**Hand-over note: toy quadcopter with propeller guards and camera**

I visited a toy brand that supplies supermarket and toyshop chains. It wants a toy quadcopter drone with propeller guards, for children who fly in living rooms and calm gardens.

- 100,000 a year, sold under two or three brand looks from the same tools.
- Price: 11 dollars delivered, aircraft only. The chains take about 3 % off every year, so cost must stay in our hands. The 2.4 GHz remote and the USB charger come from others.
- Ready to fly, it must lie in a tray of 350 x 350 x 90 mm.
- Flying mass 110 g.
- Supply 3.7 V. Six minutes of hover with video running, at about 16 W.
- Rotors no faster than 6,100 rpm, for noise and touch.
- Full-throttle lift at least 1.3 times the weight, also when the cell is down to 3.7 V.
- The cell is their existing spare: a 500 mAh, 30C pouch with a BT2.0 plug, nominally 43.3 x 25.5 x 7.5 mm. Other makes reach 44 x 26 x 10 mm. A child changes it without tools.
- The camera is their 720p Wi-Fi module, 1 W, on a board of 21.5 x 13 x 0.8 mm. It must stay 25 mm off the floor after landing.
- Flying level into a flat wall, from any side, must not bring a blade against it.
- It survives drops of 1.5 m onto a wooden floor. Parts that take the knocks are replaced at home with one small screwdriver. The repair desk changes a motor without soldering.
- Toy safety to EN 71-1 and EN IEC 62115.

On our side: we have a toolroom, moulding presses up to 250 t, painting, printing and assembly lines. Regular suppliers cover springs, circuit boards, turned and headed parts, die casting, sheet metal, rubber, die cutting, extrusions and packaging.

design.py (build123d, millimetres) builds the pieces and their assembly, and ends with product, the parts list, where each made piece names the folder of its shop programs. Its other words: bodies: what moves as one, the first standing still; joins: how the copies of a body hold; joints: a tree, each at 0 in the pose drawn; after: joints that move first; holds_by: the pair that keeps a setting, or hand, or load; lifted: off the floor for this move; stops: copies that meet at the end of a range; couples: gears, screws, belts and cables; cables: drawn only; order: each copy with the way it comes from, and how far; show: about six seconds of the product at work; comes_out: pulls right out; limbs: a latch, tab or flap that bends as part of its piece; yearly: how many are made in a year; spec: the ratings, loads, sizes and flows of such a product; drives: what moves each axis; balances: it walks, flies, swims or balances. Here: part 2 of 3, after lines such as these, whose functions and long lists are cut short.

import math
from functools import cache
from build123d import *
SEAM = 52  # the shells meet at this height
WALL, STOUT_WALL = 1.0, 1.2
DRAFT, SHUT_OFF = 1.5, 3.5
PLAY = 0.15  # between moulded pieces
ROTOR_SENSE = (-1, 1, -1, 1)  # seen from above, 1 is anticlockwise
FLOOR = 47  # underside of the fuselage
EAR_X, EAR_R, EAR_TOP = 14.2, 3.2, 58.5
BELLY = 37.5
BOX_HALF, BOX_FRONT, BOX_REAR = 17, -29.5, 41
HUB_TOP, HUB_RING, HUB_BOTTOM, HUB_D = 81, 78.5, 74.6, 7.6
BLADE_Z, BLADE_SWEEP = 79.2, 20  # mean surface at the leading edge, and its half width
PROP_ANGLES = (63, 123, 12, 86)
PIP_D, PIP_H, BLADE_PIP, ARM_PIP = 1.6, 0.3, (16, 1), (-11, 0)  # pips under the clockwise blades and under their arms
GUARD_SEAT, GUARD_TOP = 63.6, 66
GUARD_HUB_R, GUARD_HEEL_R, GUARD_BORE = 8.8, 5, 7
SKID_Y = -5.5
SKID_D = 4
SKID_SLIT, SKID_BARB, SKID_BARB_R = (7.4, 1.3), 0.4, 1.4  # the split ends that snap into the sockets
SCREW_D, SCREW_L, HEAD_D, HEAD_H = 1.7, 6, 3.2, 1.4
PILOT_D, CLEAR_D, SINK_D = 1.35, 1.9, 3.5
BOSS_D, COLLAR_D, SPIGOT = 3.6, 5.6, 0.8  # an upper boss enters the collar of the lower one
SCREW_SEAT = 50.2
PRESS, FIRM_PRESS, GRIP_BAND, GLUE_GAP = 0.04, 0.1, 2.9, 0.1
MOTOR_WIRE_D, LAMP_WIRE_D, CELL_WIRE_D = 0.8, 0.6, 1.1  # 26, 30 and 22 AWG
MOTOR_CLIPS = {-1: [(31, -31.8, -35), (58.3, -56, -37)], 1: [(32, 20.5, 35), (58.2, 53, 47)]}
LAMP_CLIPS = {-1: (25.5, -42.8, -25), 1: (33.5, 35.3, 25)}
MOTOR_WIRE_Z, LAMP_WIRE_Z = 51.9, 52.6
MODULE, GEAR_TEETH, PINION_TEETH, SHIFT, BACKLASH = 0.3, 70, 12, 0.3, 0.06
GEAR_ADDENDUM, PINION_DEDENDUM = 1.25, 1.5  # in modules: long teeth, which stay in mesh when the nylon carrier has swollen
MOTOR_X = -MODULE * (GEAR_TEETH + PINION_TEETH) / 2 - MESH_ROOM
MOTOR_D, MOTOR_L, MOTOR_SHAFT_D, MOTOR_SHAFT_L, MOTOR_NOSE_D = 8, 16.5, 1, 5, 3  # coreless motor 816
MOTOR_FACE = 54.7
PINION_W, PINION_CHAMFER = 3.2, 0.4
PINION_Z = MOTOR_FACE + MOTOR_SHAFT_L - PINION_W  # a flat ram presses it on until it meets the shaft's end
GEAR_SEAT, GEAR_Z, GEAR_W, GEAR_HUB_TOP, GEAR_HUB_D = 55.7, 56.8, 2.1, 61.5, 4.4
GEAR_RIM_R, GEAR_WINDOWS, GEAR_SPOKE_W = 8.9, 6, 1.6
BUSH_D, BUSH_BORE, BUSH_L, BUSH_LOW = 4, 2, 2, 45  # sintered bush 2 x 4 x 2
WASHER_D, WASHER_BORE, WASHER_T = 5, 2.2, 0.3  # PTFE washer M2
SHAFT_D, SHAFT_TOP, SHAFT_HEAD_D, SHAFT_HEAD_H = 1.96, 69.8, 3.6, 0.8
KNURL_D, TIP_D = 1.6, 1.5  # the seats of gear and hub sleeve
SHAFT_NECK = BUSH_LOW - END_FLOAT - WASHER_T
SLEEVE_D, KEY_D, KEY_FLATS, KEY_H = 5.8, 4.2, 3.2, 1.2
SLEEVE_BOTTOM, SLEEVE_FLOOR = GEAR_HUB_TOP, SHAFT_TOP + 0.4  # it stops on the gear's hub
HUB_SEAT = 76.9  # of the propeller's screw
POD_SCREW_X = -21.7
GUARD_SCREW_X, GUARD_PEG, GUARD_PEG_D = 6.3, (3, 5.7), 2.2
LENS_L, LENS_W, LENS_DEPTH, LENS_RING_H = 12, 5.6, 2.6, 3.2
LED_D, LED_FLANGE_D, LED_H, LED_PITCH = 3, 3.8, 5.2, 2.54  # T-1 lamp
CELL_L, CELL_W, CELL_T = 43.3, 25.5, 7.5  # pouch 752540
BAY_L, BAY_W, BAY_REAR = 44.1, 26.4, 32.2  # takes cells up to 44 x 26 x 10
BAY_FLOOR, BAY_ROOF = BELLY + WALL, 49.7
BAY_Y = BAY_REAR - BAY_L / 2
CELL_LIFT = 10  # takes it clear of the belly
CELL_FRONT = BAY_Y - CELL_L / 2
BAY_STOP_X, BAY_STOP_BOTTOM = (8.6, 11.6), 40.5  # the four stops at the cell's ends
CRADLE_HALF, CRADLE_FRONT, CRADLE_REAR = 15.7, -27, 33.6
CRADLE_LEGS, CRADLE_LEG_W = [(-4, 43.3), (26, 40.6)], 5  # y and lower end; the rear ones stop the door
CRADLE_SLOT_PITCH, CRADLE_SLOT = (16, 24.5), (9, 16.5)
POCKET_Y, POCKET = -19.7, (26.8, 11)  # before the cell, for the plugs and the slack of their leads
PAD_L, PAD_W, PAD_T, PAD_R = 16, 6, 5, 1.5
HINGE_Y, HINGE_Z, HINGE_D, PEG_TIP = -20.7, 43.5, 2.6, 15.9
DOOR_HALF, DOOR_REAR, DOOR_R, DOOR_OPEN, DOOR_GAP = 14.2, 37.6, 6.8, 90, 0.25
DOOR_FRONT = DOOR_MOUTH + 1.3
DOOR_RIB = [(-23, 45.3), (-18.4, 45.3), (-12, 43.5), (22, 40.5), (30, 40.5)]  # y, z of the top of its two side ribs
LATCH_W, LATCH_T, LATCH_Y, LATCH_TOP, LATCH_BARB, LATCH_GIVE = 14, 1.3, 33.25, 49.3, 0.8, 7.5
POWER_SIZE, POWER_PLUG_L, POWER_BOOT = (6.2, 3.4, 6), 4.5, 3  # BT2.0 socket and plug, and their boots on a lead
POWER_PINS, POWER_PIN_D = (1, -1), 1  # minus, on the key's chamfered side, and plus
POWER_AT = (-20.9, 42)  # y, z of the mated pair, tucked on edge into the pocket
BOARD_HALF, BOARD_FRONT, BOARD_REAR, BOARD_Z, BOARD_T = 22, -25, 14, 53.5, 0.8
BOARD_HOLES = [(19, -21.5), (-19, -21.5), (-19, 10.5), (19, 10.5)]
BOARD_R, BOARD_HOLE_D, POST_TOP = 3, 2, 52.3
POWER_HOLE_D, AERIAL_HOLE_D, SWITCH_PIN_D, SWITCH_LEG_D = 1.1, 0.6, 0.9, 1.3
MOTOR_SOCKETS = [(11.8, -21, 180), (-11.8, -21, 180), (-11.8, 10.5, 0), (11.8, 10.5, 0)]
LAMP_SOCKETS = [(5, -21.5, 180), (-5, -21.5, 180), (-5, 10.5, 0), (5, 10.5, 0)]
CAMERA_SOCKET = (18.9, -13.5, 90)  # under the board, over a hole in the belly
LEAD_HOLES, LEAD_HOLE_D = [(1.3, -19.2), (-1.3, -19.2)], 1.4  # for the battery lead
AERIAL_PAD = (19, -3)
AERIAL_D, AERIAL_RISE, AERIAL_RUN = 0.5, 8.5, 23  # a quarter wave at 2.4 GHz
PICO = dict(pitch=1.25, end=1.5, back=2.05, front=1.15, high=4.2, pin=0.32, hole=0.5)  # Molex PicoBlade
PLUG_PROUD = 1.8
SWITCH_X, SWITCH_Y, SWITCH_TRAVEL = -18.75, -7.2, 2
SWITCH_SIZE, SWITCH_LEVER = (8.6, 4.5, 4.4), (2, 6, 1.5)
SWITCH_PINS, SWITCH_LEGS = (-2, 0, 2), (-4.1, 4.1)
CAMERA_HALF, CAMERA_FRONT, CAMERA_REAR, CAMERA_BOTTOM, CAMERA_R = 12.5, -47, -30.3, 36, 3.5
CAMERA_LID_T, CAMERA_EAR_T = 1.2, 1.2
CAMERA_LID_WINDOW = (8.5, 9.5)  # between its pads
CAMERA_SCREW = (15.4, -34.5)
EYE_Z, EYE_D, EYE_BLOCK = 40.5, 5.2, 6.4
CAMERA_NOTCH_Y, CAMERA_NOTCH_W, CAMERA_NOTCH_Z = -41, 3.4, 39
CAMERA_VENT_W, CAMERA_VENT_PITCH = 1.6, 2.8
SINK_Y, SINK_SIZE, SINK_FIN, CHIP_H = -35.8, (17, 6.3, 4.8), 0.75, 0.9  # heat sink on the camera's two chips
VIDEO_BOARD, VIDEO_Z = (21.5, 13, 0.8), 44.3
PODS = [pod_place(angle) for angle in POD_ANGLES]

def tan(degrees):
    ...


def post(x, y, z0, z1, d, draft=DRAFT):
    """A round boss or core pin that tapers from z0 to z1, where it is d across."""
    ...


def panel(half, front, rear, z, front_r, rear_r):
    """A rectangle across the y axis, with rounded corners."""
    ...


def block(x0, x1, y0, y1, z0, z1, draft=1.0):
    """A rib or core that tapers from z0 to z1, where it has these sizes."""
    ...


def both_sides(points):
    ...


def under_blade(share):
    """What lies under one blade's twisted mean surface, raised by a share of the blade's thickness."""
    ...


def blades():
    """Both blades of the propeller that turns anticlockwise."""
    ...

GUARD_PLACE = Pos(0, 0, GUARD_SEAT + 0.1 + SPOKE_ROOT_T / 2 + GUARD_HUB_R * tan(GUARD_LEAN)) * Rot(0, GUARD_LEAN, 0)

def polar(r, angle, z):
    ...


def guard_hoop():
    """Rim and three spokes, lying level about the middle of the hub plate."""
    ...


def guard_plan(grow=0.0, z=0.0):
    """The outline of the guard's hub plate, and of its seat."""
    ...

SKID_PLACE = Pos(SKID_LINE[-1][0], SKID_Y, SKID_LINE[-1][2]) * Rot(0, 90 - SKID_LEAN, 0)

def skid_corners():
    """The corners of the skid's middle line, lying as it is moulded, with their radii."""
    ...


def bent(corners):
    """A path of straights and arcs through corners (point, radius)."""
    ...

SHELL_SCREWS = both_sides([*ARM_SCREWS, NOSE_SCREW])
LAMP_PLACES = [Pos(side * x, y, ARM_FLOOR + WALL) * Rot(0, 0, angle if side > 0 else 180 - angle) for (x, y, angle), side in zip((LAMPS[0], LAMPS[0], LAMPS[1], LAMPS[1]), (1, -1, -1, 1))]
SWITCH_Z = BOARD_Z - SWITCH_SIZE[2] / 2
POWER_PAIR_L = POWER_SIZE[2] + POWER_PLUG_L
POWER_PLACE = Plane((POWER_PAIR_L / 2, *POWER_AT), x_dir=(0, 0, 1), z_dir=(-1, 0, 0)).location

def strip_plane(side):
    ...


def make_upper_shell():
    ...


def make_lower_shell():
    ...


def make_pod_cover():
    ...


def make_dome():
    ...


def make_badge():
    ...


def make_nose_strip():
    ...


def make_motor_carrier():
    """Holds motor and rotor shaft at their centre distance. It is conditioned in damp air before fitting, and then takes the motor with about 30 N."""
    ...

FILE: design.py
def teeth(count, shift, phase, addendum=1, dedendum=1.25):
    """The outline of an involute spur gear, 20 degrees."""
    pitch, angle = MODULE * count / 2, math.radians(20)
    base, tip, root = pitch * math.cos(angle), pitch + MODULE * (addendum + shift), pitch - MODULE * (dedendum - shift)
    involute = lambda a: math.tan(a) - a
    thick = MODULE * (math.pi / 2 + 2 * shift * math.tan(angle)) - BACKLASH / 2
    half = lambda r: math.degrees(thick / (2 * pitch) + involute(angle) - involute(math.acos(min(base / r, 1))))
    start = max(base, root)
    edges = []
    for k in range(count):
        middle = 360 * (k + phase) / count
        rise, fall = ([polar(r, middle + side * half(r), 0) for r in (start, (start + tip) / 2, tip)] for side in (-1, 1))
        foot, heel, toe = polar(root, middle - half(root), 0), polar(root, middle + half(root), 0), polar(root, middle + 360 / count - half(root), 0)
        edges += [Edge.make_three_point_arc(*rise), Edge.make_line(rise[2], fall[2]), Edge.make_three_point_arc(*fall[::-1]), Edge.make_line(heel, toe)]
        if root < base:
            edges += [Edge.make_line(foot, rise[0]), Edge.make_line(fall[0], heel)]
    return Face(Wire(edges))


def make_spur_gear():
    top = GEAR_Z + GEAR_W
    with BuildPart() as gear:
        extrude(Pos(0, 0, GEAR_Z) * teeth(GEAR_TEETH, -SHIFT, 0.5, addendum=GEAR_ADDENDUM), GEAR_W, dir=(0, 0, 1))
        add(post(0, 0, GEAR_Z, top - WALL, 2 * GEAR_RIM_R), mode=Mode.SUBTRACT)
        with BuildSketch(Plane.XY.offset(top)) as windows:
            Circle(GEAR_RIM_R - 0.5)
            Circle(GEAR_HUB_D / 2 + 1.3, mode=Mode.SUBTRACT)
            with PolarLocations(GEAR_RIM_R / 2, GEAR_WINDOWS):
                Rectangle(GEAR_RIM_R, GEAR_SPOKE_W, mode=Mode.SUBTRACT)
            fillet(windows.vertices(), 0.6)
        extrude(amount=-WALL, mode=Mode.SUBTRACT)
        add([post(0, 0, top, GEAR_HUB_TOP, GEAR_HUB_D), post(0, 0, top, GEAR_SEAT, BUSH_D - 0.2, 5)])
        add([post(0, 0, GEAR_SEAT, GEAR_HUB_TOP, KNURL_D - PRESS, 0)], mode=Mode.SUBTRACT)
    return gear.part


def make_pinion():
    with BuildPart() as pinion:
        extrude(teeth(PINION_TEETH, SHIFT, 0, dedendum=PINION_DEDENDUM), PINION_W, dir=(0, 0, 1))
        tip_d = MODULE * (PINION_TEETH + 2 + 2 * SHIFT)
        add(post(0, 0, -1, PINION_W, tip_d - 2 * PINION_CHAMFER, 45), mode=Mode.INTERSECT)  # the teeth's ends lead into mesh
        add([post(0, 0, 0, PINION_W, MOTOR_SHAFT_D - PRESS, 0), post(0, 0, 0, 0.3, MOTOR_SHAFT_D - PRESS, 30)], mode=Mode.SUBTRACT)
    return pinion.part


def shaft_profile(stock=0.0):
    """Radius and height round the rotor shaft; stock is left for grinding on its journal, and as a cone at its shoulder."""
    head, journal, knurl, tip = SHAFT_HEAD_D / 2, SHAFT_D / 2 + stock, KNURL_D / 2, TIP_D / 2
    bottom = SHAFT_NECK - SHAFT_HEAD_H
    return [(0, bottom), (head - 0.2, bottom), (head, bottom + 0.2), (head, SHAFT_NECK), (journal, SHAFT_NECK), (journal, GEAR_SEAT + stock), (knurl, GEAR_SEAT + 0.35 * bool(stock)),
            (knurl, GEAR_HUB_TOP - 0.2), (tip, GEAR_HUB_TOP), (tip, SHAFT_TOP - 0.4), (tip - 0.2, SHAFT_TOP), (0, SHAFT_TOP)]


def make_rotor_shaft():
    """The gear slips over the thinner tip and is pressed down to the ground shoulder, which sets the end float; both seats are knurled."""
    # The knurl is drawn as a plain round
    with BuildPart() as shaft:
        with BuildSketch(Plane.XZ):
            Polygon(*shaft_profile(), align=None)
        revolve(axis=Axis.Z)
    return shaft.part


def hub_key(grow):
    with BuildSketch(Plane.XY.offset(HUB_BOTTOM)) as key:
        Circle(KEY_D / 2 + grow)
        Rectangle(2 * KEY_D, KEY_FLATS + 2 * grow, mode=Mode.INTERSECT)
    return key.sketch


def make_hub_sleeve():
    with BuildPart() as sleeve:
        add(post(0, 0, SLEEVE_BOTTOM, HUB_BOTTOM - 0.05, SLEEVE_D - 0.1, 0.6))
        extrude(Pos(0, 0, -0.05) * hub_key(0), KEY_H + 0.05)
        chamfer(sleeve.edges().group_by(Axis.Z)[-1], 0.25)
        add([post(0, 0, SLEEVE_BOTTOM, SLEEVE_FLOOR, TIP_D - PRESS, 0), post(0, 0, SLEEVE_BOTTOM, SLEEVE_BOTTOM + 0.7, TIP_D - PRESS, 45)], mode=Mode.SUBTRACT)
        add(post(0, 0, SLEEVE_FLOOR, HUB_TOP, PILOT_D, 0), mode=Mode.SUBTRACT)
    return sleeve.part


@cache
def make_propeller_ccw():
    with BuildPart() as propeller:
        add(post(0, 0, HUB_RING, HUB_TOP, HUB_D, 0))
        fillet(propeller.edges().group_by(Axis.Z)[-1], 0.3)
        add(post(0, 0, HUB_RING, HUB_BOTTOM, SLEEVE_D + 0.1, 1))
        add(blades())
        extrude(hub_key(0.05), KEY_H, mode=Mode.SUBTRACT)
        add([post(0, 0, HUB_TOP, HUB_SEAT, SINK_D + 0.1), post(0, 0, HUB_BOTTOM, HUB_TOP, CLEAR_D, 0)], mode=Mode.SUBTRACT)
    return propeller.part


def blade_pips():
    """One under each clockwise blade, so that the propeller stays in balance."""
    x, y = BLADE_PIP
    with BuildPart() as pip:
        add(post(x, y, BLADE_Z + 1, BLADE_Z - 3, PIP_D))
        add(under_blade(-0.2), mode=Mode.INTERSECT)
        add(Pos(0, 0, -PIP_H) * under_blade(-0.5), mode=Mode.SUBTRACT)
    return [Rot(0, 0, turn) * pip.part.mirror(Plane.XZ) for turn in (0, 180)]


def make_propeller_cw():
    with BuildPart() as propeller:
        add(make_propeller_ccw())
        mirror(about=Plane.XZ, mode=Mode.REPLACE)
        add(blade_pips())
    return propeller.part


def make_guard():
    with BuildPart() as guard:
        extrude(guard_plan(0, GUARD_SEAT), GUARD_TOP - GUARD_SEAT)
        fillet(guard.edges().group_by(Axis.Z)[-1], 0.4)
        add(GUARD_PLACE * guard_hoop())
        add(post(GUARD_SCREW_X, 0, GUARD_TOP + 1, GUARD_TOP, SINK_D), mode=Mode.SUBTRACT)
        with BuildSketch(Plane.XY.offset(GUARD_SEAT)):
            Circle(GUARD_BORE / 2)
            with Locations(GUARD_PEG, (GUARD_PEG[0], -GUARD_PEG[1])):
                Circle((GUARD_PEG_D + PLAY) / 2)
            with Locations((GUARD_SCREW_X, 0)):
                Circle(CLEAR_D / 2)
        extrude(amount=5, mode=Mode.SUBTRACT)
    return guard.part


def make_skid():
    """Its split ends carry barbs, which a firm pull draws out of the sockets again."""
    path = bent(skid_corners())
    start, along = path @ 0, path % 0
    r = SKID_BARB_R
    with BuildPart() as barb:
        with BuildSketch(Plane.XZ):
            Polygon((0, 0), (r - 0.7, 0), (r, 1.6), (r, 1.95), (r - 0.7, 2.35), (0, 2.35), align=None)
        revolve(axis=Axis.Z)
    with BuildPart() as skid:
        with BuildSketch(Plane(start, x_dir=along.cross(Vector(0, 1, 0)), z_dir=along)):
            Circle(SKID_D / 2)
        sweep(path=path)
        for tip in (start, path @ 1):
            end = skid.faces().filter_by(GeomType.PLANE).sort_by_distance(tip)[0]
            chamfer(end.edges(), 0.45, 2, reference=end)
            add([Plane(tip + Vector(0, side * (SKID_D / 2 + SKID_BARB - r)), x_dir=(0, -side, 0), z_dir=along) * barb.part for side in (1, -1)])
        with BuildSketch(Plane.XY.offset(start.Z)):
            with Locations((start.X, start.Y), (start.X, -start.Y)):
                SlotOverall(2 * SKID_SLIT[0] * along.X, SKID_SLIT[1])
        extrude(amount=2 * SKID_D, both=True, mode=Mode.SUBTRACT)
    return skid.part


def lens_hollow():
    with BuildPart() as hollow:
        with BuildSketch(Plane.XY.offset(WALL)):
            SlotOverall(LENS_L - 2 * WALL, LENS_W - 2.1 * WALL)
            Rectangle(LED_D + 2.3 * WALL, LENS_W, mode=Mode.SUBTRACT)
        extrude(amount=0.05 - LENS_DEPTH, taper=2)
        add([post(0, 0, LENS_RING_H, WALL + 0.1 - LENS_DEPTH, LED_D + GLUE_GAP, 0), post(0, 0, LENS_RING_H, LENS_RING_H - 0.3, LED_D + GLUE_GAP, 25)])
    return hollow.part


def make_lamp_lens():
    with BuildPart() as lens:
        with BuildSketch():
            SlotOverall(LENS_L, LENS_W)
        extrude(amount=-LENS_DEPTH)
        fillet(lens.edges().group_by(Axis.Z)[0], 1.4)
        with BuildSketch():
            SlotOverall(LENS_L + 1.6, LENS_W + 1.6)
        extrude(amount=WALL + 0.05)
        add(post(0, 0, WALL, LENS_RING_H, LED_D + 2.2 * WALL))
        add(Pos(0, 0, 0.05) * lens_hollow(), mode=Mode.SUBTRACT)
        add(post(0, 0, LENS_RING_H, 0, LED_D + GLUE_GAP, 0), mode=Mode.SUBTRACT)
    return lens.part


def latch_line(grow):
    """One side of the door's U spring, as (y, z): two splayed legs and the bow between them."""
    front, rear = LATCH_Y + LATCH_T / 2 - grow, DOOR_REAR - 0.2 - LATCH_T / 2 + grow
    lean = 0.25
    radius = (rear - front) / 2 - lean
    knee = LATCH_TOP - LATCH_T / 2 + grow - radius
    return (front, BAY_FLOOR), (front + lean, knee), ((front + rear) / 2, knee + radius), (rear - lean, knee), (rear, BAY_FLOOR)


def latch_face(grow):
    a, b, c, d, e = latch_line(grow)
    with BuildSketch(Plane.YZ) as face:
        with BuildLine():
            ThreePointArc(b, c, d)
            Polyline(d, e, a, b)
        make_face()
    return face.sketch


def latch_width():
    """The latch's sides lean, where steel shuts on steel."""
    return block(0.6 - LATCH_W / 2, LATCH_W / 2 - 0.6, 0, BOX_REAR, BELLY - 2, LATCH_TOP + 1, SHUT_OFF)


def make_battery_door():
    """Swings on two pegs in closed seats, and is kept shut by a barb on a U spring, which lets go at about 3.5 N."""
    with BuildPart() as rib:
        with BuildSketch(Plane.YZ):
            Polygon((DOOR_FRONT + 0.5, BAY_FLOOR), (DOOR_RIB[-1][0] + 0.5, BAY_FLOOR), *DOOR_RIB[::-1], align=None)
        extrude(amount=DOOR_HALF + 1)
        top = DOOR_RIB[0][1] + 1
        lean = (top - BAY_FLOOR) * tan(0.6)
        add(block(BAY_W / 2 - 0.1 + lean, DOOR_HALF - lean, BOX_FRONT, BOX_REAR, BAY_FLOOR, top, 0.6), mode=Mode.INTERSECT)
    with BuildPart() as peg:
        with BuildSketch(Plane((DOOR_HALF - WALL / 2, HINGE_Y, HINGE_Z), x_dir=(0, 0, 1), z_dir=(1, 0, 0))):
            Circle(HINGE_D / 2)
        extrude(amount=PEG_TIP - DOOR_HALF + WALL / 2)
        chamfer(peg.edges().group_by(Axis.X)[-1], 0.2)
    inner, outer = latch_line(-LATCH_T / 2), latch_line(LATCH_T / 2)
    with BuildPart() as latch:
        extrude(latch_face(LATCH_T / 2), LATCH_W, both=True)
        with BuildSketch(Plane.YZ):
            barb = DOOR_REAR + DOOR_GAP + LATCH_BARB
            Polygon((inner[4][0], BAY_FLOOR), (inner[4][0], BELLY - 1.3), (outer[4][0], BELLY - 1.3), (outer[4][0], BAY_FLOOR), (barb, BAY_FLOOR + 0.1), (barb, BAY_FLOOR + 0.7), (outer[4][0] - 0.3, BAY_FLOOR + 4), align=None)
        extrude(amount=LATCH_W, both=True)
        extrude(latch_face(-LATCH_T / 2), LATCH_W, both=True, mode=Mode.SUBTRACT)
        add(latch_width(), mode=Mode.INTERSECT)
    with BuildPart() as door:
        extrude(panel(DOOR_HALF, DOOR_FRONT, DOOR_REAR, BELLY, 0.3, DOOR_R), WALL)
        add(block(-LATCH_W / 2 - 1.3, LATCH_W / 2 + 1.3, inner[0][0], BOX_REAR, BELLY, BAY_FLOOR, 0), mode=Mode.SUBTRACT)
        add([latch.part, rib.part, rib.part.mirror(Plane.YZ), peg.part, peg.part.mirror(Plane.YZ)])
    return door.part


def cradle_leg(x0, x1, y0, y1, bottom):
    """A leg or stop under the cradle's roof, rounded where the cell's foil passes it."""
    with BuildPart() as leg:
        add(block(x0, x1, y0, y1, BAY_ROOF, bottom, 0.6))
        fillet([e for e in leg.edges() if e.center().Z < BAY_ROOF - 0.1], 0.35)
    return leg.part


def make_battery_cradle():
    """The cell lies between its legs and stops. It carries the board, and closes the seats of the door's pegs."""
    top, ear = BAY_ROOF + WALL, POST_TOP - SPIGOT
    with BuildPart() as cradle:
        extrude(panel(CRADLE_HALF, CRADLE_FRONT, CRADLE_REAR, BAY_ROOF, 0.5, 2), WALL)
        with BuildSketch(Plane.XY.offset(BAY_ROOF)):
            with Locations((0, BAY_Y)):
                with GridLocations(*CRADLE_SLOT_PITCH, 2, 2):
                    RectangleRounded(*CRADLE_SLOT, 1.5)
            with Locations((0, POCKET_Y)):
                RectangleRounded(*POCKET, 1.5)
        extrude(amount=WALL, mode=Mode.SUBTRACT)
        for side in (1, -1):
            add(block(side * (DOOR_HALF + 0.35), side * (CRADLE_HALF - 0.2), HINGE_Y - 2.4, HINGE_Y + 2.4, BAY_ROOF, HINGE_Z + HINGE_D / 2 + PLAY, 0.6))
            add([cradle_leg(side * (BAY_W / 2 + 0.1), side * (BAY_W / 2 + 1.1), y - CRADLE_LEG_W / 2, y + CRADLE_LEG_W / 2, bottom) for y, bottom in CRADLE_LEGS])
            add([cradle_leg(*(side * x for x in BAY_STOP_X), BAY_Y + end * (BAY_L / 2 + 0.1), BAY_Y + end * (BAY_L / 2 + 1.1), BAY_STOP_BOTTOM) for end in (1, -1)])
        for x, y in BOARD_HOLES:
            wall = math.copysign(CRADLE_HALF, x)
            add(block(wall - math.copysign(1.3, x), wall - math.copysign(0.1, x), y - 1.8, y + 1.8, top, BOARD_Z))
            add(block(wall - math.copysign(0.7, x), x, y - 1.5, y + 1.5, ear, BOARD_Z, 0))
            add(post(x, y, ear, BOARD_Z, COLLAR_D, 0))
            add([post(x, y, ear, POST_TOP, BOSS_D + PLAY, 3), post(x, y, ear, BOARD_Z, CLEAR_D, 0)], mode=Mode.SUBTRACT)
    return cradle.part


def make_cell_pad():
    """Foam of 45 kPa at a quarter's squeeze: it presses the cell onto the door with about 4 N."""
    with BuildPart() as pad:
        with BuildSketch():
            RectangleRounded(PAD_W, PAD_L, PAD_R)
        extrude(amount=PAD_T)
    return pad.part


def pin_row(count, series):
    return [((k - (count - 1) / 2) * series["pitch"], 0) for k in range(count)]


def on_board(x, y, angle):
    return Pos(x, y, BOARD_Z + BOARD_T) * Rot(0, 0, angle)


def under_board(x, y, angle):
    return Pos(x, y, BOARD_Z) * Rot(0, 0, angle) * Rot(180, 0, 0)


SOCKETS = [(*place, 2, PICO) for place in LAMP_SOCKETS] + [(*CAMERA_SOCKET, 3, PICO)]


def make_flight_board():
    with BuildPart() as board:
        extrude(panel(BOARD_HALF, BOARD_FRONT, BOARD_REAR, 0, BOARD_R, BOARD_R), BOARD_T)
        with BuildSketch():
            with Locations(*BOARD_HOLES):
                Circle(BOARD_HOLE_D / 2)
            for x, y, angle, count, series in SOCKETS:
                with Locations(Pos(x, y) * Rot(0, 0, angle)):
                    with Locations(*pin_row(count, series)):
                        Circle(series["hole"] / 2)
            for places, d in (([(SWITCH_X, SWITCH_Y + y) for y in SWITCH_PINS], SWITCH_PIN_D), ([(SWITCH_X, SWITCH_Y + y) for y in SWITCH_LEGS], SWITCH_LEG_D), ([(x + pin, y) for x, y, _ in MOTOR_SOCKETS for pin in POWER_PINS], POWER_HOLE_D), (LEAD_HOLES, LEAD_HOLE_D), ([AERIAL_PAD], AERIAL_HOLE_D)):
                with Locations(*places):
                    Circle(d / 2)
        extrude(amount=BOARD_T, mode=Mode.SUBTRACT)
    return board.part


def camera_plan(grow, z):
    return panel(CAMERA_HALF + grow, CAMERA_FRONT - grow, CAMERA_REAR + grow, z, CAMERA_R + grow, CAMERA_R + grow)


def camera_ears(z):
    with BuildSketch(Plane.XY.offset(z)) as ears:
        with Locations(*both_sides([(CAMERA_SCREW[0] - 1, CAMERA_SCREW[1])])):
            SlotCenterToCenter(2, 4.6)
        with Locations(*both_sides([CAMERA_SCREW])):
            Circle(CLEAR_D / 2, mode=Mode.SUBTRACT)
    return ears.sketch


def eye_slot(grow, height):
    """The notch for the lens, open upward."""
    with BuildPart() as slot:
        with BuildSketch(Plane.XZ.offset(-CAMERA_FRONT + 1)):
            with Locations((0, EYE_Z)):
                Circle(EYE_D / 2 + grow)
                Polygon((-EYE_D / 2 - grow, 0), (EYE_D / 2 + grow, 0), (EYE_D / 2 + grow + height * tan(3), height), (-EYE_D / 2 - grow - height * tan(3), height), align=None)
        extrude(amount=-2.6)
    return slot.part


CAMERA_RIM = FLOOR - CAMERA_LID_T


def camera_vents():
    """Air comes in through a grille under the heat sink, and leaves by notches in the front and rear walls."""
    half, grille = CAMERA_VENT_W / 2, [k * CAMERA_VENT_PITCH for k in range(-3, 4)]
    beside_eye = [x for x in grille if abs(x) > EYE_BLOCK / 2 + 2]
    vents = [block(x - half, x + half, CAMERA_FRONT + (3 if x in beside_eye else 8.5), CAMERA_REAR - 2.6, CAMERA_BOTTOM + STOUT_WALL + 0.5, CAMERA_BOTTOM, 3) for x in grille]
    for places, wall, way in ((beside_eye, CAMERA_FRONT, 1), (grille, CAMERA_REAR, -1)):
        vents += [block(x - half + 0.3, x + half - 0.3, wall - way, wall + way * 2, CAMERA_RIM, CAMERA_NOTCH_Z, 3) for x in places if way > 0 or round(x / CAMERA_VENT_PITCH) % 2]
    return vents


def camera_room():
    with BuildPart() as room:
        extrude(camera_plan(-STOUT_WALL, CAMERA_RIM), CAMERA_BOTTOM + STOUT_WALL - CAMERA_RIM, taper=DRAFT)
        fillet(room.edges().group_by(Axis.Z)[0], 0.8)
        add([block(side * (EYE_BLOCK / 2 + 0.15), side * (EYE_BLOCK / 2 + 1.3), CAMERA_FRONT, CAMERA_FRONT + 6.5, CAMERA_BOTTOM, EYE_Z) for side in (1, -1)], mode=Mode.SUBTRACT)
        add(eye_slot(0.1, CAMERA_RIM - EYE_Z))
        add([block(side * (CAMERA_HALF - 2), side * (CAMERA_HALF + 1), CAMERA_NOTCH_Y - CAMERA_NOTCH_W / 2, CAMERA_NOTCH_Y + CAMERA_NOTCH_W / 2, CAMERA_RIM, CAMERA_NOTCH_Z, 3) for side in (1, -1)])
        add(camera_vents())
    return room.part


def make_camera_case():
    with BuildPart() as case:
        extrude(camera_plan(0, CAMERA_RIM), CAMERA_BOTTOM - CAMERA_RIM, taper=DRAFT)
        fillet(case.edges().group_by(Axis.Z)[0], 1.8)
        extrude(camera_ears(CAMERA_RIM), -CAMERA_EAR_T)
        add(camera_room(), mode=Mode.SUBTRACT)
    return case.part


def make_camera_lid():
    """Its tongue closes the lens's notch, and its pads bear on the video board."""
    with BuildPart() as lid:
        extrude(camera_plan(0, CAMERA_RIM), CAMERA_LID_T)
        extrude(camera_ears(CAMERA_RIM), CAMERA_LID_T)
        with BuildSketch(Plane.XY.offset(CAMERA_RIM)):
            with Locations((0, (CAMERA_FRONT + CAMERA_REAR) / 2)):
                RectangleRounded(*CAMERA_LID_WINDOW, 1.5)
        extrude(amount=CAMERA_LID_T, mode=Mode.SUBTRACT)
        add(block(-EYE_D / 2 + 0.05, EYE_D / 2 - 0.05, CAMERA_FRONT + 0.1, CAMERA_FRONT + 0.1 + STOUT_WALL, CAMERA_RIM, EYE_Z + EYE_D / 2 + 0.1))
        add(block(-6, 6, CAMERA_REAR - 2 * STOUT_WALL - PLAY, CAMERA_REAR - STOUT_WALL - PLAY, CAMERA_RIM, VIDEO_Z + VIDEO_BOARD[2] + 0.05, 0))
        add([block(x - 1.5, x + 1.5, CAMERA_FRONT + 4, CAMERA_REAR - 4, CAMERA_RIM, VIDEO_Z + VIDEO_BOARD[2], 0) for x in (-7, 7)])
    return lid.part


# Bought parts


def make_screw():
    with BuildPart() as screw:
        add(post(0, 0, 0, HEAD_H, HEAD_D, 0))
        fillet(screw.edges().group_by(Axis.Z)[-1], 0.6)
        add([post(0, 0, 0, 1.3 - SCREW_L, SCREW_D, 0), Solid.make_cone(SCREW_D / 2, 0.15, 1.3, Plane((0, 0, 1.3 - SCREW_L), z_dir=(0, 0, -1)))])
        with BuildSketch(Plane.XY.offset(HEAD_H)):
            Rectangle(1.8, 0.45)
            Rectangle(0.45, 1.8)
        extrude(amount=-0.8, mode=Mode.SUBTRACT)
    return screw.part

def make_motor_can():
    with BuildPart() as can:
        add(post(0, 0, 0, -MOTOR_L, MOTOR_D, 0))
        fillet(can.edges().group_by(Axis.Z)[-1], 0.4)
        add(post(0, 0, 0, 0.5, MOTOR_NOSE_D, 0))
        add([post(0, 0, -MOTOR_L, 0.4 - MOTOR_L, MOTOR_D - 1, 0), post(0, 0, 0.5, 2 - MOTOR_L, MOTOR_SHAFT_D + 0.06, 0)], mode=Mode.SUBTRACT)
    return can.part


def make_motor_shaft():
    """Its knurl under the pinion is drawn as a plain round"""
    with BuildPart() as shaft:
        add(post(0, 0, 3 - MOTOR_L, MOTOR_SHAFT_L, MOTOR_SHAFT_D, 0))
        chamfer(shaft.edges().group_by(Axis.Z)[-1], 0.1)
    return shaft.part


def tube(outside, bore, length):
    with BuildPart() as part:
        with BuildSketch():
            Circle(outside / 2)
            Circle(bore / 2, mode=Mode.SUBTRACT)
        extrude(amount=length)
    return part.part


def make_bush():
    with BuildPart() as bush:
        add(tube(BUSH_D, BUSH_BORE, BUSH_L))
        chamfer(bush.edges().filter_by(GeomType.CIRCLE), 0.15)
    return bush.part


def make_thrust_washer():
    return tube(WASHER_D, WASHER_BORE, WASHER_T)


def make_lamp():
    """Points down from its flange; the leads are cropped."""
    with BuildPart() as lamp:
        add(post(0, 0, 0, 1 - LED_H, LED_D, 0))
        fillet(lamp.edges().group_by(Axis.Z)[0], LED_D / 2 - 0.1)
        add(post(0, 0, 0, 1, LED_FLANGE_D, 0))
        with Locations((0, LED_PITCH / 2, 1.5), (0, -LED_PITCH / 2, 1.5)):
            Box(0.5, 0.5, 1)
    return lamp.part


def socket_pocket(count, series, z0, z1):
    """What a plug fills, with its key."""
    half = pin_row(count, series)[-1][0] + series["end"] - 0.5
    with BuildPart() as pocket:
        add(block(-half, half, 0.45 - series["front"], series["back"] - 0.45, z0, z1, 0))
        add(block(-0.4, 0.4, 0, series["back"], z0 + 1, z1, 0))
    return pocket.part


def socket(count, series):
    half = pin_row(count, series)[-1][0] + series["end"]
    with BuildPart() as body:
        add(block(-half, half, -series["front"], series["back"], 0, series["high"], 0))
        add(socket_pocket(count, series, 1.2, series["high"]), mode=Mode.SUBTRACT)
        with Locations(*[(x, y, 0.5) for x, y in pin_row(count, series)]):
            Box(series["pin"], series["pin"], 6)
    return body.part


def plug(count, series):
    half = pin_row(count, series)[-1][0] + series["end"]
    with BuildPart() as body:
        add(socket_pocket(count, series, 1.2, series["high"] + 0.5))
        add(block(-half, half, -series["front"], series["back"], series["high"] + 0.5, series["high"] + PLUG_PROUD, 0))
        with Locations(*[(x, y, 0.7) for x, y in pin_row(count, series)]):
            Box(series["pin"] - PRESS, series["pin"] - PRESS, 6, mode=Mode.SUBTRACT)
    return body.part


def make_lamp_socket():
    return socket(2, PICO)


def make_lamp_plug():
    return plug(2, PICO)


def make_camera_socket():
    return socket(3, PICO)


def make_camera_plug():
    return plug(3, PICO)


def power_nose(grow=0.0):
    """The keyed nose of a BT2.0 plug."""
    wide, deep, high = POWER_SIZE
    with BuildPart() as nose:
        add(block(0.6 - grow - wide / 2, wide / 2 - 0.6 + grow, 0.6 - grow - deep / 2, deep / 2 - 0.6 + grow, high - 3.5, high, 0))
        chamfer(nose.edges().filter_by(Axis.Z).group_by(Axis.X)[-1], 0.7)
    return nose.part


def power_shell():
    wide, deep, high = POWER_SIZE
    with BuildPart() as body:
        add(block(-wide / 2, wide / 2, -deep / 2, deep / 2, 0, high, 0))
        add(power_nose(), mode=Mode.SUBTRACT)
    return body.part


def power_boot(z0, z1):
    """Shrink sleeve over the solder cups."""
    with BuildPart() as boot:
        with BuildSketch(Plane.XY.offset(z0)):
            SlotOverall(POWER_SIZE[0] - 1.2, POWER_SIZE[1] - 0.8)
        extrude(amount=z1 - z0)
    return boot.part


def make_motor_socket():
    with BuildPart() as body:
        add(power_shell())
        add([post(x, 0, 0, -2.3, POWER_PIN_D, 0) for x in POWER_PINS])
    return body.part


def make_motor_plug():
    wide, deep, high = POWER_SIZE
    with BuildPart() as body:
        add(block(-wide / 2, wide / 2, -deep / 2, deep / 2, high, high + POWER_PLUG_L, 0))
        fillet(body.edges().filter_by(Axis.Z), 0.6)
        add(power_nose(PRESS / 2))
    return body.part


def make_power_socket():
    with BuildPart() as body:
        add([power_shell(), power_boot(0, -POWER_BOOT)])
    return body.part


def make_cell_plug():
    with BuildPart() as body:
        add([make_motor_plug(), power_boot(POWER_PAIR_L, POWER_PAIR_L + POWER_BOOT)])
    return body.part


def make_cell():
    with BuildPart() as cell:
        add(block(-CELL_W / 2, CELL_W / 2, 0, CELL_L, 0, CELL_T, 0))
        fillet(cell.edges().filter_by(Axis.Y), 2)
        fillet(cell.faces().sort_by(Axis.Y)[-1].edges(), 0.9)
    return cell.part


def make_switch_body():
    """Hangs under the board; the lever points to -x and slides along y."""
    long, deep, high = SWITCH_SIZE
    with BuildPart() as body:
        add(block(-deep / 2, deep / 2, -long / 2, long / 2, 0, -high, 0))
        with Locations((-deep / 2, 0, -high / 2)):
            Box(2, SWITCH_LEVER[0] + SWITCH_TRAVEL, SWITCH_LEVER[2] + 0.1, mode=Mode.SUBTRACT)
        with Locations(*[(0, y, 1) for y in SWITCH_PINS]):
            Box(0.4, 0.6, 3)
        with Locations(*[(0, y, 1) for y in SWITCH_LEGS]):
            Box(1.1, 0.3, 3)
    return body.part


def make_switch_lever():
    wide, long, high = SWITCH_LEVER
    with BuildPart() as lever:
        with Locations(((0.95 - long - SWITCH_SIZE[1]) / 2, -SWITCH_TRAVEL / 2, -SWITCH_SIZE[2] / 2)):
            Box(long + 0.95, wide, high)
    return lever.part


def make_radio_aerial():
    with BuildPart() as aerial:
        with BuildSketch(Plane.XY.offset(-BOARD_T - 0.5)):
            Circle(AERIAL_D / 2)
        sweep(path=bent([(Vector(0, 0, -BOARD_T - 0.5), 0), (Vector(0, 0, AERIAL_RISE), 2), (Vector(-AERIAL_RUN, 0, AERIAL_RISE), 0)]))
    return aerial.part


def make_video_board():
    middle = (CAMERA_FRONT + CAMERA_REAR) / 2
    with BuildPart() as board:
        extrude(panel(VIDEO_BOARD[0] / 2, middle - VIDEO_BOARD[1] / 2, middle + VIDEO_BOARD[1] / 2, VIDEO_Z, 2, 2), VIDEO_BOARD[2])
        with Locations(*both_sides([(5.5, SINK_Y, VIDEO_Z - CHIP_H / 2)])):
            Box(6, 6, CHIP_H)  # video processor and Wi-Fi chip
    return board.part


def make_heat_sink():
    """Hangs from the camera's chips, fins down."""
    long, wide, high = SINK_SIZE
    with BuildPart() as sink:
        add(block(-long / 2, long / 2, -wide / 2, wide / 2, 0, -WALL, 0))
        with BuildSketch(Plane.XY.offset(-WALL)):
            with GridLocations(0, (wide - SINK_FIN) / 2, 1, 3):
                Rectangle(long, SINK_FIN)
        extrude(amount=WALL - high)
    return sink.part


def make_camera_eye():
    front = CAMERA_FRONT + 1.7
    with BuildPart() as eye:
        add(block(-EYE_BLOCK / 2, EYE_BLOCK / 2, front, front + 4.5, EYE_Z - EYE_BLOCK / 2, EYE_Z + EYE_BLOCK / 2, 0))
        add(block(-2, 2, front + 3.5, front + 4.5, EYE_Z, VIDEO_Z, 0))  # flex tail to the video board
        with BuildSketch(Plane.XZ.offset(-front)):
            with Locations((0, EYE_Z)):
                Circle(EYE_D / 2)
        extrude(amount=3)
        with BuildSketch(Plane.XZ.offset(3 - front)):
            with Locations((0, EYE_Z)):
                Circle(EYE_D / 2 - 0.9)
        extrude(amount=-0.6, taper=45, mode=Mode.SUBTRACT)
    return eye.part


LAMP_Z = LENS_RING_H + 1.7  # of the lamp's leads, over the arm's floor
# Minus and plus lead of a motor, by its rotor's sense: the gears reverse it, so a clockwise rotor (-1) takes the anticlockwise motor, black and white
MOTOR_LEADS = {-1: ("black", "white"), 1: ("blue", "red")}


def through(clip, z):
    """The points at which wires enter and leave a clip."""
    x, y, angle = clip
    return [tuple(Vector(x, y, z) + polar(way * 1.5, angle, 0)) for way in (-1, 1)]


def loop(side, start, z, eighths):
    """The points of a level bend in the battery leads, at one side of the pocket."""
    return [Vector(side * LOOP_X, POWER_AT[0] + LOOP_R, z) + polar(LOOP_R, start - math.copysign(45, side * start) * k, 0) for k in range(eighths + 1)]


MOTOR_RUNS = {
    -1: [(12.1, -21.9, 67), (13.1, -24.1, 67.7), (14.7, -26.1, 66), (18.6, -27.4, 59.5), (23.5, -28.4, 54), *through(MOTOR_CLIPS[-1][0], MOTOR_WIRE_Z), (40, -39.3, 51.7), (49.9, -48.1, 51.9), *through(MOTOR_CLIPS[-1][1], MOTOR_WIRE_Z)],
    1: [(11.8, 11.4, 66.9), (12, 13.6, 67.6), (12.9, 15.9, 66), (17, 17.4, 59), (23, 17.4, 53.8), *through(MOTOR_CLIPS[1][0], MOTOR_WIRE_Z), (41, 30, 51.7), (50, 41.7, 52.1), *through(MOTOR_CLIPS[1][1], MOTOR_WIRE_Z)],
}
POD_RUN = [(-29.8, 4.3, 51.2), (-21.7, 4.4, 51.1), (-16.5, 5.8, 51.1), (-11.5, 6.7, 51.2), (-7.3, 5.4, 50.9), (-6, 3.7, 47.5), (-6.3, 2.8, 42), (-6.4, 2.5, 38.3), (-7.2, 2.1, 35.9), (-9.4, 1.2, 34.9), (-11.6, 0.3, 36)]
LAMP_RUNS = {
    -1: [(6, -24, 63), (9.5, -29, 61.5), (17, -38, 55.5), *through(LAMP_CLIPS[-1], LAMP_WIRE_Z), (33.5, -45.4, 53.4), (41.5, -47.3, 54.9)],
    1: [(6, 13, 63), (10, 18, 61.5), (18, 26, 57), (26, 31.3, 53.8), *through(LAMP_CLIPS[1], LAMP_WIRE_Z), (41.5, 39.3, 54.6)],
}
# The board's battery lead is 50 long, so that its socket comes 35 out of the bay; it is cemented where it leaves the board
LOOP_X, LOOP_R = POWER_PAIR_L / 2 + POWER_BOOT, 3.6
POWER_RUN = [(-1.6, -19.7, 50), (-4.9, -20.5, 48.5), *loop(-1, -90, 48.3, 4), (-4, -13.7, 47.4), (0, -13.7, 45.4), (4, -13.7, 43), *loop(1, 90, POWER_AT[1], 3)]
CELL_LEADS = [Vector(-1, CELL_FRONT, POWER_AT[1] + pin) for pin in POWER_PINS[::-1]]  # plus, minus
CELL_RUN = [(-4.2, -13.3, POWER_AT[1]), *loop(-1, 90, POWER_AT[1], 3)]
CAMERA_RUN = [(19.2, -15, 44), (19.6, -20.5, 40.5), (20, -25.5, 35), (20, -31, 31), (19.5, -39, 34.5), (17.5, -41.3, 41.5), (13.5, CAMERA_NOTCH_Y, 44.3)]
CAMERA_AERIAL = [(-VIDEO_BOARD[0] / 2, CAMERA_NOTCH_Y, 44.6), (-14, CAMERA_NOTCH_Y, 44.3), (-19.5, -36, 42), (-21, -20, 42), (-22, 2, 39.5), (-22, 16, 34), (-22, 23, 36.5), (-21.5, 19, 43), (-21, 7, 45), (-21, -3, 45)]


def cable(points, d, finish, first=None, last=None, with_cell=0):
    """A wire along the points; first and last are the ways in which it leaves and meets its terminals, and so many of the last points go with the cell."""
    points = [Vector(p) for p in points]
    ways = [(b - a).normalized() for a, b in zip(points, points[1:])]
    ways = [Vector(first or ways[0]), *(a + b for a, b in zip(ways, ways[1:])), Vector(last or ways[-1])]
    bodies = ["frame"] * (len(points) - with_cell) + ["cell"] * with_cell
    return {"d": d, "finish": finish, "through": [[body, [round(v, 2) for v in p], [round(v, 3) for v in way.normalized()]] for body, p, way in zip(bodies, points, ways)]}


def loom(starts, run, ends, d, colours, first, last, with_cell=0):
    """Wires that lie side by side along a run, each from its start to its end."""
    run = [Vector(p) for p in run]
    line = [sum(starts, Vector()) / len(starts), *run, sum(ends, Vector()) / len(ends)]
    across, sides = (starts[-1] - starts[0]).normalized(), []
    for before, after in zip(line, line[2:]):
        along = (after - before).normalized()
        across = (across - along * across.dot(along)).normalized()
        sides.append(across)
    ends = ends if (ends[-1] - ends[0]).dot(across) > 0 else ends[::-1]
    return [cable([start, *(p + side * (d * 1.05 * (k - (len(starts) - 1) / 2)) for p, side in zip(run, sides)), end], d, colour + " pvc", first, last, with_cell) for k, (start, end, colour) in enumerate(zip(starts, ends, colours))]


def terminals(place, count, series):
    return [(place * Pos(x, y, series["high"] + PLUG_PROUD)).position for x, y in pin_row(count, series)]


def cups(place, z):
    return [(place * Pos(x, 0, z)).position for x in POWER_PINS]


def wiring():
    wires, up = [], (0, 0, 1)
    for k, pod in enumerate(PODS):
        side, end = (int(math.copysign(1, v)) for v in (pod.position.X, pod.position.Y))
        at = lambda x, y, z: (pod * Pos(x, -side * end * y, z)).position
        run = [(side * x, y, z) for x, y, z in MOTOR_RUNS[end]] + [at(*p) for p in POD_RUN]
        brushes = [at(MOTOR_X + 0.3 * way, -0.8 * way, MOTOR_FACE - MOTOR_L + 0.4) for way in (1, -1)]
        wires += loom(cups(on_board(*MOTOR_SOCKETS[k]), POWER_PAIR_L), run, brushes, MOTOR_WIRE_D, MOTOR_LEADS[ROTOR_SENSE[k]], up, up)
        legs = [(LAMP_PLACES[k] * Pos(-0.25, way * LED_PITCH / 2, LAMP_Z)).position for way in (1, -1)]
        wires += loom(terminals(on_board(*LAMP_SOCKETS[k]), 2, PICO), [(side * x, y, z) for x, y, z in LAMP_RUNS[end]], legs, LAMP_WIRE_D, ("red", "black"), up, tuple(LAMP_PLACES[k].x_axis.direction))
    pads = [Vector(VIDEO_BOARD[0] / 2, CAMERA_NOTCH_Y + y, 44.6) for y in (-0.9, 0, 0.9)]
    wires += loom(terminals(under_board(*CAMERA_SOCKET), 3, PICO), CAMERA_RUN, pads, 0.6, ("red", "yellow", "black"), (0, 0, -1), (-1, 0, 0))
    wires.append(cable(CAMERA_AERIAL, 0.8, "black pvc"))
    poles = ("red", "black")
    wires += loom([Vector(*hole, BOARD_Z) for hole in LEAD_HOLES], POWER_RUN, cups(POWER_PLACE, -POWER_BOOT), CELL_WIRE_D, poles, (0, 0, -1), (-1, 0, 0), with_cell=5)
    wires += loom(CELL_LEADS, CELL_RUN, cups(POWER_PLACE, POWER_PAIR_L + POWER_BOOT), CELL_WIRE_D, poles, (-1, -1, 0), (1, 0, 0), with_cell=len(CELL_RUN) + 2)
    return wires


if __name__ == "__main__":
    rotors = [Pos(pod.position) * Rot(0, 0, angle) for pod, angle in zip(PODS, PROP_ANGLES)]
    from_below = lambda x, y, z: Pos(x, y, z) * Rot(180, 0, 0)
    screw, bush, lamp, strip, skid = make_screw(), make_bush(), make_lamp(), make_nose_strip(), make_skid()
    cover, carrier, can, motor_shaft, pinion = make_pod_cover(), make_motor_carrier(), make_motor_can(), make_motor_shaft(), make_pinion()
    shaft, washer, gear, sleeve, guard, lens = make_rotor_shaft(), make_thrust_washer(), make_spur_gear(), make_hub_sleeve(), make_guard(), make_lamp_lens()
    clockwise, anticlockwise = make_propeller_cw(), make_propeller_ccw()
    motor_socket, motor_plug, lamp_socket, lamp_plug = make_motor_socket(), make_motor_plug(), make_lamp_socket(), make_lamp_plug()
    switch = Pos(SWITCH_X, SWITCH_Y, BOARD_Z)
    assembly = Compound(children=[
        make_upper_shell(),  # Upper shell-1
        make_lower_shell(),  # Lower shell-1
        make_dome(),  # Dome-1
        make_badge(),  # Badge-1
        *[strip_plane(side).location * strip for side in (1, -1)],  # Nose strip
        *[from_below(x, y, SCREW_SEAT) * screw for x, y in SHELL_SCREWS],  # Shell screw
        *[pod * cover for pod in PODS],  # Pod cover
        *[pod * from_below(x, 0, SCREW_SEAT) * screw for pod in PODS for x in (EAR_X, POD_SCREW_X)],  # Pod screw
        *[pod * carrier for pod in PODS],  # Motor carrier
        *[pod * Pos(0, 0, z) * bush for pod in PODS for z in (BUSH_LOW, GEAR_SEAT - BUSH_L)],  # Bush
        *[pod * Pos(MOTOR_X, 0, MOTOR_FACE) * can for pod in PODS],  # Motor can
        *[pod * Pos(MOTOR_X, 0, MOTOR_FACE) * motor_shaft for pod in PODS],  # Motor shaft
        *[pod * Pos(MOTOR_X, 0, PINION_Z) * pinion for pod in PODS],  # Pinion
        *[pod * shaft for pod in PODS],  # Rotor shaft
        *[pod * Pos(0, 0, SHAFT_NECK) * washer for pod in PODS],  # Thrust washer
        *[pod * gear for pod in PODS],  # Spur gear
        *[rotor * sleeve for rotor in rotors],  # Hub sleeve
        *[rotor * clockwise for rotor in rotors[0::2]],  # Propeller CW
        *[rotor * anticlockwise for rotor in rotors[1::2]],  # Propeller CCW
        *[rotor * Pos(0, 0, HUB_SEAT) * screw for rotor in rotors],  # Hub screw
        *[pod * guard for pod in PODS],  # Guard
        *[pod * Pos(GUARD_SCREW_X, 0, GUARD_TOP) * screw for pod in PODS],  # Guard screw
        *[Pos(0, SKID_Y) * Rot(0, 0, turn) * Pos(0, -SKID_Y) * SKID_PLACE * skid for turn in (0, 180)],  # Skid
        *[place * lens for place in LAMP_PLACES],  # Lamp lens
        *[place * Pos(0, 0, LENS_RING_H) * lamp for place in LAMP_PLACES[:2]],  # Front lamp
        *[place * Pos(0, 0, LENS_RING_H) * lamp for place in LAMP_PLACES[2:]],  # Rear lamp
        make_battery_door(),  # Battery door-1
        make_battery_cradle(),  # Battery cradle-1
        Pos(0, BAY_Y, BAY_ROOF - PAD_T) * make_cell_pad(),  # Cell pad-1
        Pos(0, CELL_FRONT, BAY_FLOOR) * make_cell(),  # Battery cell-1
        POWER_PLACE * make_cell_plug(),  # Cell plug-1
        POWER_PLACE * make_power_socket(),  # Power socket-1
        Pos(0, 0, BOARD_Z) * make_flight_board(),  # Flight board-1
        *[on_board(x, y, 0) * screw for x, y in BOARD_HOLES],  # Board screw
        *[on_board(*place) * motor_socket for place in MOTOR_SOCKETS],  # Motor socket
        *[on_board(*place) * motor_plug for place in MOTOR_SOCKETS],  # Motor plug
        *[on_board(*place) * lamp_socket for place in LAMP_SOCKETS],  # Lamp socket
        *[on_board(*place) * lamp_plug for place in LAMP_SOCKETS],  # Lamp plug
        under_board(*CAMERA_SOCKET) * make_camera_socket(),  # Camera socket-1
        under_board(*CAMERA_SOCKET) * make_camera_plug(),  # Camera plug-1
        on_board(*AERIAL_PAD, 0) * make_radio_aerial(),  # Radio aerial-1
        switch * make_switch_body(),  # Switch body-1
        switch * make_switch_lever(),  # Switch lever-1
        make_camera_case(),  # Camera case-1
        make_camera_lid(),  # Camera lid-1
        make_video_board(),  # Video board-1
        make_camera_eye(),  # Camera eye-1
        Pos(0, SINK_Y, VIDEO_Z - CHIP_H) * make_heat_sink(),  # Heat sink-1
        *[from_below(x, y, CAMERA_RIM - CAMERA_EAR_T) * screw for x, y in both_sides([CAMERA_SCREW])],  # Camera screw
    ])

CORNERS = ("front left", "front right", "rear right", "rear left")
FOUR = range(1, 5)
PROPELLERS = ("Propeller CW-1", "Propeller CCW-1", "Propeller CW-2", "Propeller CCW-2")
LAMP_COPIES = ("Front lamp-1", "Front lamp-2", "Rear lamp-1", "Rear lamp-2")
MOTOR = "coreless brushed motor 8 x 16.5, knurled shaft 1, 3.7 V, 54000 rpm, 1.9 A, with 26 AWG leads"
SWITCH = "slide switch SPDT, 8.6 x 4.4, 2 mm travel, lever 6, right angle, 0.3 A"
CAMERA = "Wi-Fi camera module 720p, 3.7 V 1 W, with aerial"
SCREW = {"bought": "TAPPING 1.7x6", "finish": "zinc steel"}
UP, DOWN = [0, 0, 1], [0, 0, -1]


def copies(piece, count):
    return [f"{piece}-{k}" for k in range(1, count + 1)]


def made(folder, material, finish):
    return {"folder": folder, "material": material, "finish": finish}


def bought(name, material, finish, grams):
    return {"bought": name, "material": material, "finish": finish, "grams": grams}


def put(names, way, travel):
    return {"put": names, "from": way, "travel": travel}


def drive_unit(k):
    """Bushes, shaft, gear and motor go into the carrier. Gear and hub sleeve are pressed home while the shaft's head stands on an anvil."""
    return {"group": f"drive {k}", "steps": [
        {"put": [f"Motor carrier-{k}"]}, put([f"Bush-{2 * k - 1}"], DOWN, 6), put([f"Bush-{2 * k}"], UP, 6),
        {"group": f"shaft {k}", "steps": [{"put": [f"Rotor shaft-{k}"]}, put([f"Thrust washer-{k}"], UP, 30)]},
        put([f"@shaft {k}"], DOWN, 30), put([f"Spur gear-{k}"], UP, 20), put([f"Hub sleeve-{k}"], UP, 14),
        {"group": f"motor {k}", "steps": [{"put": [f"Motor can-{k}", f"Motor shaft-{k}"]}, put([f"Pinion-{k}"], UP, 6)]},
        put([f"@motor {k}"], DOWN, 18)]}


def fly(seconds, *turns):
    return {"move": {f"{corner} rotor": 360 * sense * n for corner, sense, n in zip(CORNERS, ROTOR_SENSE, turns)}, "seconds": seconds, "steady": True}


product = {
    "name": "Toy camera quadcopter drone with propeller guards",
    "yearly": 100000,
    "pieces": {
        "Upper shell": made("upper_shell", "ABS", "gloss black plastic"),
        "Lower shell": made("lower_shell", "ABS", "gloss black plastic"),
        "Pod cover": made("pod_cover", "ABS", "gloss black plastic"),
        "Dome": made("dome", "ABS", "silver paint"),
        "Nose strip": made("nose_strip", "ABS", "silver paint"),
        "Badge": made("badge", "PET", "#ff7518 plastic"),
        "Motor carrier": made("motor_carrier", "PA6", "black plastic"),
        "Pinion": made("pinion", "PA6", "#d8d2cc plastic"),
        "Spur gear": made("spur_gear", "acetal (POM)", "white plastic"),
        "Rotor shaft": made("rotor_shaft", "stainless steel 304", "stainless steel"),
        "Hub sleeve": made("hub_sleeve", "PA6", "#ff7518 plastic"),
        "Propeller CW": made("propeller_cw", "PP", "#ffc629 plastic"),
        "Propeller CCW": made("propeller_ccw", "PP", "#ffc629 plastic"),
        "Guard": made("guard", "PP", "black plastic"),
        "Skid": made("skid", "PP", "black plastic"),
        "Lamp lens": made("lamp_lens", "PC", "clear"),
        "Battery door": made("battery_door", "ABS", "gloss black plastic"),
        "Battery cradle": made("battery_cradle", "ABS", "black plastic"),
        "Cell pad": made("cell_pad", "foam", "dark grey foam"),
        "Flight board": made("flight_board", "FR4", "green"),
        "Camera case": made("camera_case", "ABS", "white plastic"),
        "Camera lid": made("camera_lid", "ABS", "white plastic"),
        "Motor can": bought(MOTOR, "steel, nickel plated", "nickel", 4.05),
        "Motor shaft": bought(MOTOR, "stainless steel", "steel", 0.15),
        "Bush": bought("sintered bronze bush 2 x 4 x 2, oiled", "sintered bronze", "bronze", 0.12),
        "Thrust washer": bought("ptfe washer M2, 2.2 x 5 x 0.3", "PTFE", "white plastic", 0.01),
        "Front lamp": bought("green LED lamp, 3 mm, 2.1 V 20 mA, leads cropped", "epoxy", "green plastic", 0.06),
        "Rear lamp": bought("red LED lamp, 3 mm, 2.0 V 20 mA, leads cropped", "epoxy", "red plastic", 0.06),
        "Battery cell": bought("lithium polymer pouch battery 752540, 3.7 V, 0.5 Ah, 30C, with protection board and thermistor", "foil pouch, lithium polymer", "silver foil", 14.3),
        "Cell plug": bought("BT2.0 battery plug on a 22 AWG lead, 2 pins, keyed, 9 A, 15 A peak", "PA66", "white plastic", 0.3),
        "Power socket": bought("BT2.0 battery socket on a 22 AWG lead, 2 pins, keyed, 9 A, 15 A peak", "PA66", "white plastic", 0.25),
        "Motor socket": bought("BT2.0 socket, 2 solder pins, keyed, 9 A", "PA66", "white plastic", 0.25),
        "Motor plug": bought("BT2.0 plug, 2 pins, keyed, 9 A", "PA66", "white plastic", 0.3),
        "Lamp socket": bought("PicoBlade socket 53047-0210, 2 pins, 1 A", "PA66", "#e8e0c8 plastic", 0.05),
        "Lamp plug": bought("PicoBlade plug 51021-0200, 2 pins, 1 A", "PA66", "#e8e0c8 plastic", 0.03),
        "Camera socket": bought("PicoBlade socket 53047-0310, 3 pins, 1 A", "PA66", "#e8e0c8 plastic", 0.07),
        "Camera plug": bought("PicoBlade plug 51021-0300, 3 pins, 1 A", "PA66", "#e8e0c8 plastic", 0.04),
        "Radio aerial": bought("wire antenna 2.4 GHz, 0.5 x 31, tinned copper", "copper", "tin", 0.06),
        "Switch body": bought(SWITCH, "zinc steel", "zinc steel", 0.37),
        "Switch lever": bought(SWITCH, "POM", "black plastic", 0.04),
        "Video board": bought(CAMERA, "circuit board", "dark green plastic", 1.2),
        "Camera eye": bought(CAMERA, "plastic and glass", "black plastic", 0.5),
        "Heat sink": bought("SMD heat sink 17 x 6.3 x 4.8, 51 K/W, with thermal tape", "aluminium 6063-T6", "black anodised aluminium", 0.68),
        **{f"{use} screw": SCREW for use in ("Shell", "Pod", "Hub", "Guard", "Board", "Camera")},
    },
    "bodies": {
        "frame": ["Lower shell-1"],
        # A thrust washer floats between the shaft's head and the bush, and is counted with the rotor
        **{f"{corner} rotor": [f"Rotor shaft-{k}", f"Thrust washer-{k}", f"Spur gear-{k}", f"Hub sleeve-{k}", PROPELLERS[k - 1], f"Hub screw-{k}"] for k, corner in zip(FOUR, CORNERS)},
        **{f"{corner} motor": [f"Motor shaft-{k}", f"Pinion-{k}"] for k, corner in zip(FOUR, CORNERS)},
        "door": ["Battery door-1"],
        "cell": ["Battery cell-1", "Cell plug-1", "Power socket-1"],  # the mated plugs come out with it, to be parted outside the bay
        "switch": ["Switch lever-1"],
    },
    "joins": [
        ["Dome-1", "Upper shell-1", "glue"], ["Badge-1", "Upper shell-1", "glue"],
        *[[name, "Upper shell-1", "glue"] for name in copies("Nose strip", 2)],
        *[[name, "Lower shell-1", "snap"] for name in copies("Skid", 2)],
        *[[name, "Lower shell-1", "glue"] for name in copies("Lamp lens", 4)],
        *[[f"Bush-{n}", f"Motor carrier-{(n + 1) // 2}", "press"] for n in range(1, 9)],
        *[[f"{a}-{k}", f"{b}-{k}", "press"] for k in FOUR for a, b in (("Motor can", "Motor carrier"), ("Pinion", "Motor shaft"), ("Spur gear", "Rotor shaft"), ("Hub sleeve", "Rotor shaft"), ("Motor plug", "Motor socket"), ("Lamp plug", "Lamp socket"))],
        *[[name, f"Lamp lens-{k}", "glue"] for k, name in zip(FOUR, LAMP_COPIES)],
        *[[name, "Flight board-1", "solder"] for name in copies("Motor socket", 4) + copies("Lamp socket", 4) + ["Camera socket-1", "Switch body-1", "Radio aerial-1"]],
        ["Camera plug-1", "Camera socket-1", "press"], ["Cell plug-1", "Power socket-1", "press"],
        ["Cell pad-1", "Battery cradle-1", "glue"], ["Video board-1", "Camera lid-1", "glue"], ["Heat sink-1", "Video board-1", "glue"],
    ],
    "joints": [
        *[{"name": f"{corner} rotor", "type": "hinge", "on": "frame", "moves": f"{corner} rotor", "at": list((pod * Pos(0, 0, SEAM)).position), "axis": UP} for corner, pod in zip(CORNERS, PODS)],
        *[{"name": f"{corner} motor", "type": "hinge", "on": "frame", "moves": f"{corner} motor", "at": list((pod * Pos(MOTOR_X, 0, MOTOR_FACE)).position), "axis": UP} for corner, pod in zip(CORNERS, PODS)],
        {"name": "door", "type": "hinge", "on": "frame", "moves": "door", "at": [0, HINGE_Y, HINGE_Z], "axis": [-1, 0, 0], "range": [0, DOOR_OPEN], "after": {"latch": LATCH_GIVE}, "holds_by": ["latch", "Lower shell-1"], "lifted": True},
        {"name": "cell", "type": "slide", "on": "frame", "moves": "cell", "at": [0, BAY_Y, BAY_FLOOR], "axis": DOWN, "range": [0, CELL_LIFT], "after": {"door": DOOR_OPEN}, "comes_out": True, "holds_by": ["Battery cell-1", "Battery door-1"], "lifted": True},
        {"name": "switch", "type": "slide", "on": "frame", "moves": "switch", "at": [SWITCH_X, SWITCH_Y, SWITCH_Z], "axis": [0, 1, 0], "range": [0, SWITCH_TRAVEL], "holds_by": ["Switch lever-1", "Switch body-1"]},
    ],
    "limbs": [{"name": "latch", "of": "Battery door-1", "box": [[-LATCH_W / 2 - 0.5, DOOR_REAR - LATCH_T - 0.8, BELLY - 2], [LATCH_W / 2 + 0.5, DOOR_REAR + 2, LATCH_TOP - 1.5]], "at": [0, DOOR_REAR - 1.2, LATCH_TOP - 1.5], "axis": [-1, 0, 0], "range": [0, LATCH_GIVE]}],
    "stops": [{"joint": "door", "at": DOOR_OPEN, "between": ["Battery door-1", "Lower shell-1"]},
              *[{"joint": "switch", "at": at, "between": ["Switch lever-1", "Switch body-1"]} for at in (0, SWITCH_TRAVEL)]],
    "couples": [{"follows": f"{corner} motor", "drive": f"{corner} rotor", "ratio": -GEAR_TEETH / PINION_TEETH, "between": [f"Pinion-{k}", f"Spur gear-{k}"]} for k, corner in zip(FOUR, CORNERS)],
    # At full throttle a motor turns at 34,100 rpm on 1.75 A: 5.2 mN m at 5,850 rpm at the rotor, and 172 g of lift in all.
    # At the speed limit it gives 1.1 mN m at 35,600 rpm on 1.9 A: 5.7 mN m at 6,100 rpm at the rotor.
    # Hover at 126 g takes 3.8 mN m at 5,000 rpm, and 4.4 A from the cell. The peak, for spinning up, takes 3.5 A.
    "drives": [{"joint": f"{corner} rotor", "by": [f"Motor can-{k}", f"Motor shaft-{k}"], "rated": 0.0057, "peak": 0.011, "speed": 36600, "brake": False} for k, corner in zip(FOUR, CORNERS)],
    "balances": True,
    # Rails: VBAT, 3.7 V, 7.4 A at full throttle and 14.4 A at the motors' peak, from the cell (15 A) through the BT2.0 pair and 22 AWG leads to J1.
    #        VSW, 3.7 V, 0.4 A, from VBAT through Q6, which the slide switch turns on: regulator, camera and lamps.
    #        +3V0, 30 mA, from U2: controller U1, gyro and accelerometer U3, 2.4 GHz receiver U4 with its wire aerial, barometer U5.
    # Motors: 1.75 A each and 3.5 A at peak, from VBAT through J2 to J5 (9 A) and a 26 AWG pair to the low-side MOSFETs Q1 to Q4 (5 A, 20 A pulsed),
    #        each with its flyback diode and its own 15 milliohm shunt, R25 to R28. U1 reads each shunt in every pulse, in steps of 50 mA,
    #        and shortens the pulses above 3.5 A; it stops all four motors when one has drawn over 2.2 A for 0.3 s, as a blocked rotor does.
    #        Speed cap: U1 also reads VBAT, and shortens the pulses so that a fuller cell gives the motors no more than one at 3.7 V.
    # Lamps: 16 mA each, from VSW through a 30 AWG pair and J6 to J9 to Q5.
    # Camera: 0.3 A from VSW through Q7 and J10, with the shutter line. U1 turns Q7 off after two minutes at rest, when no air blows through its vents.
    # No brakes or encoders. Stop: the switch takes the controller's supply, and the gates' pull-downs hold all four motors off.
    "cables": wiring(),
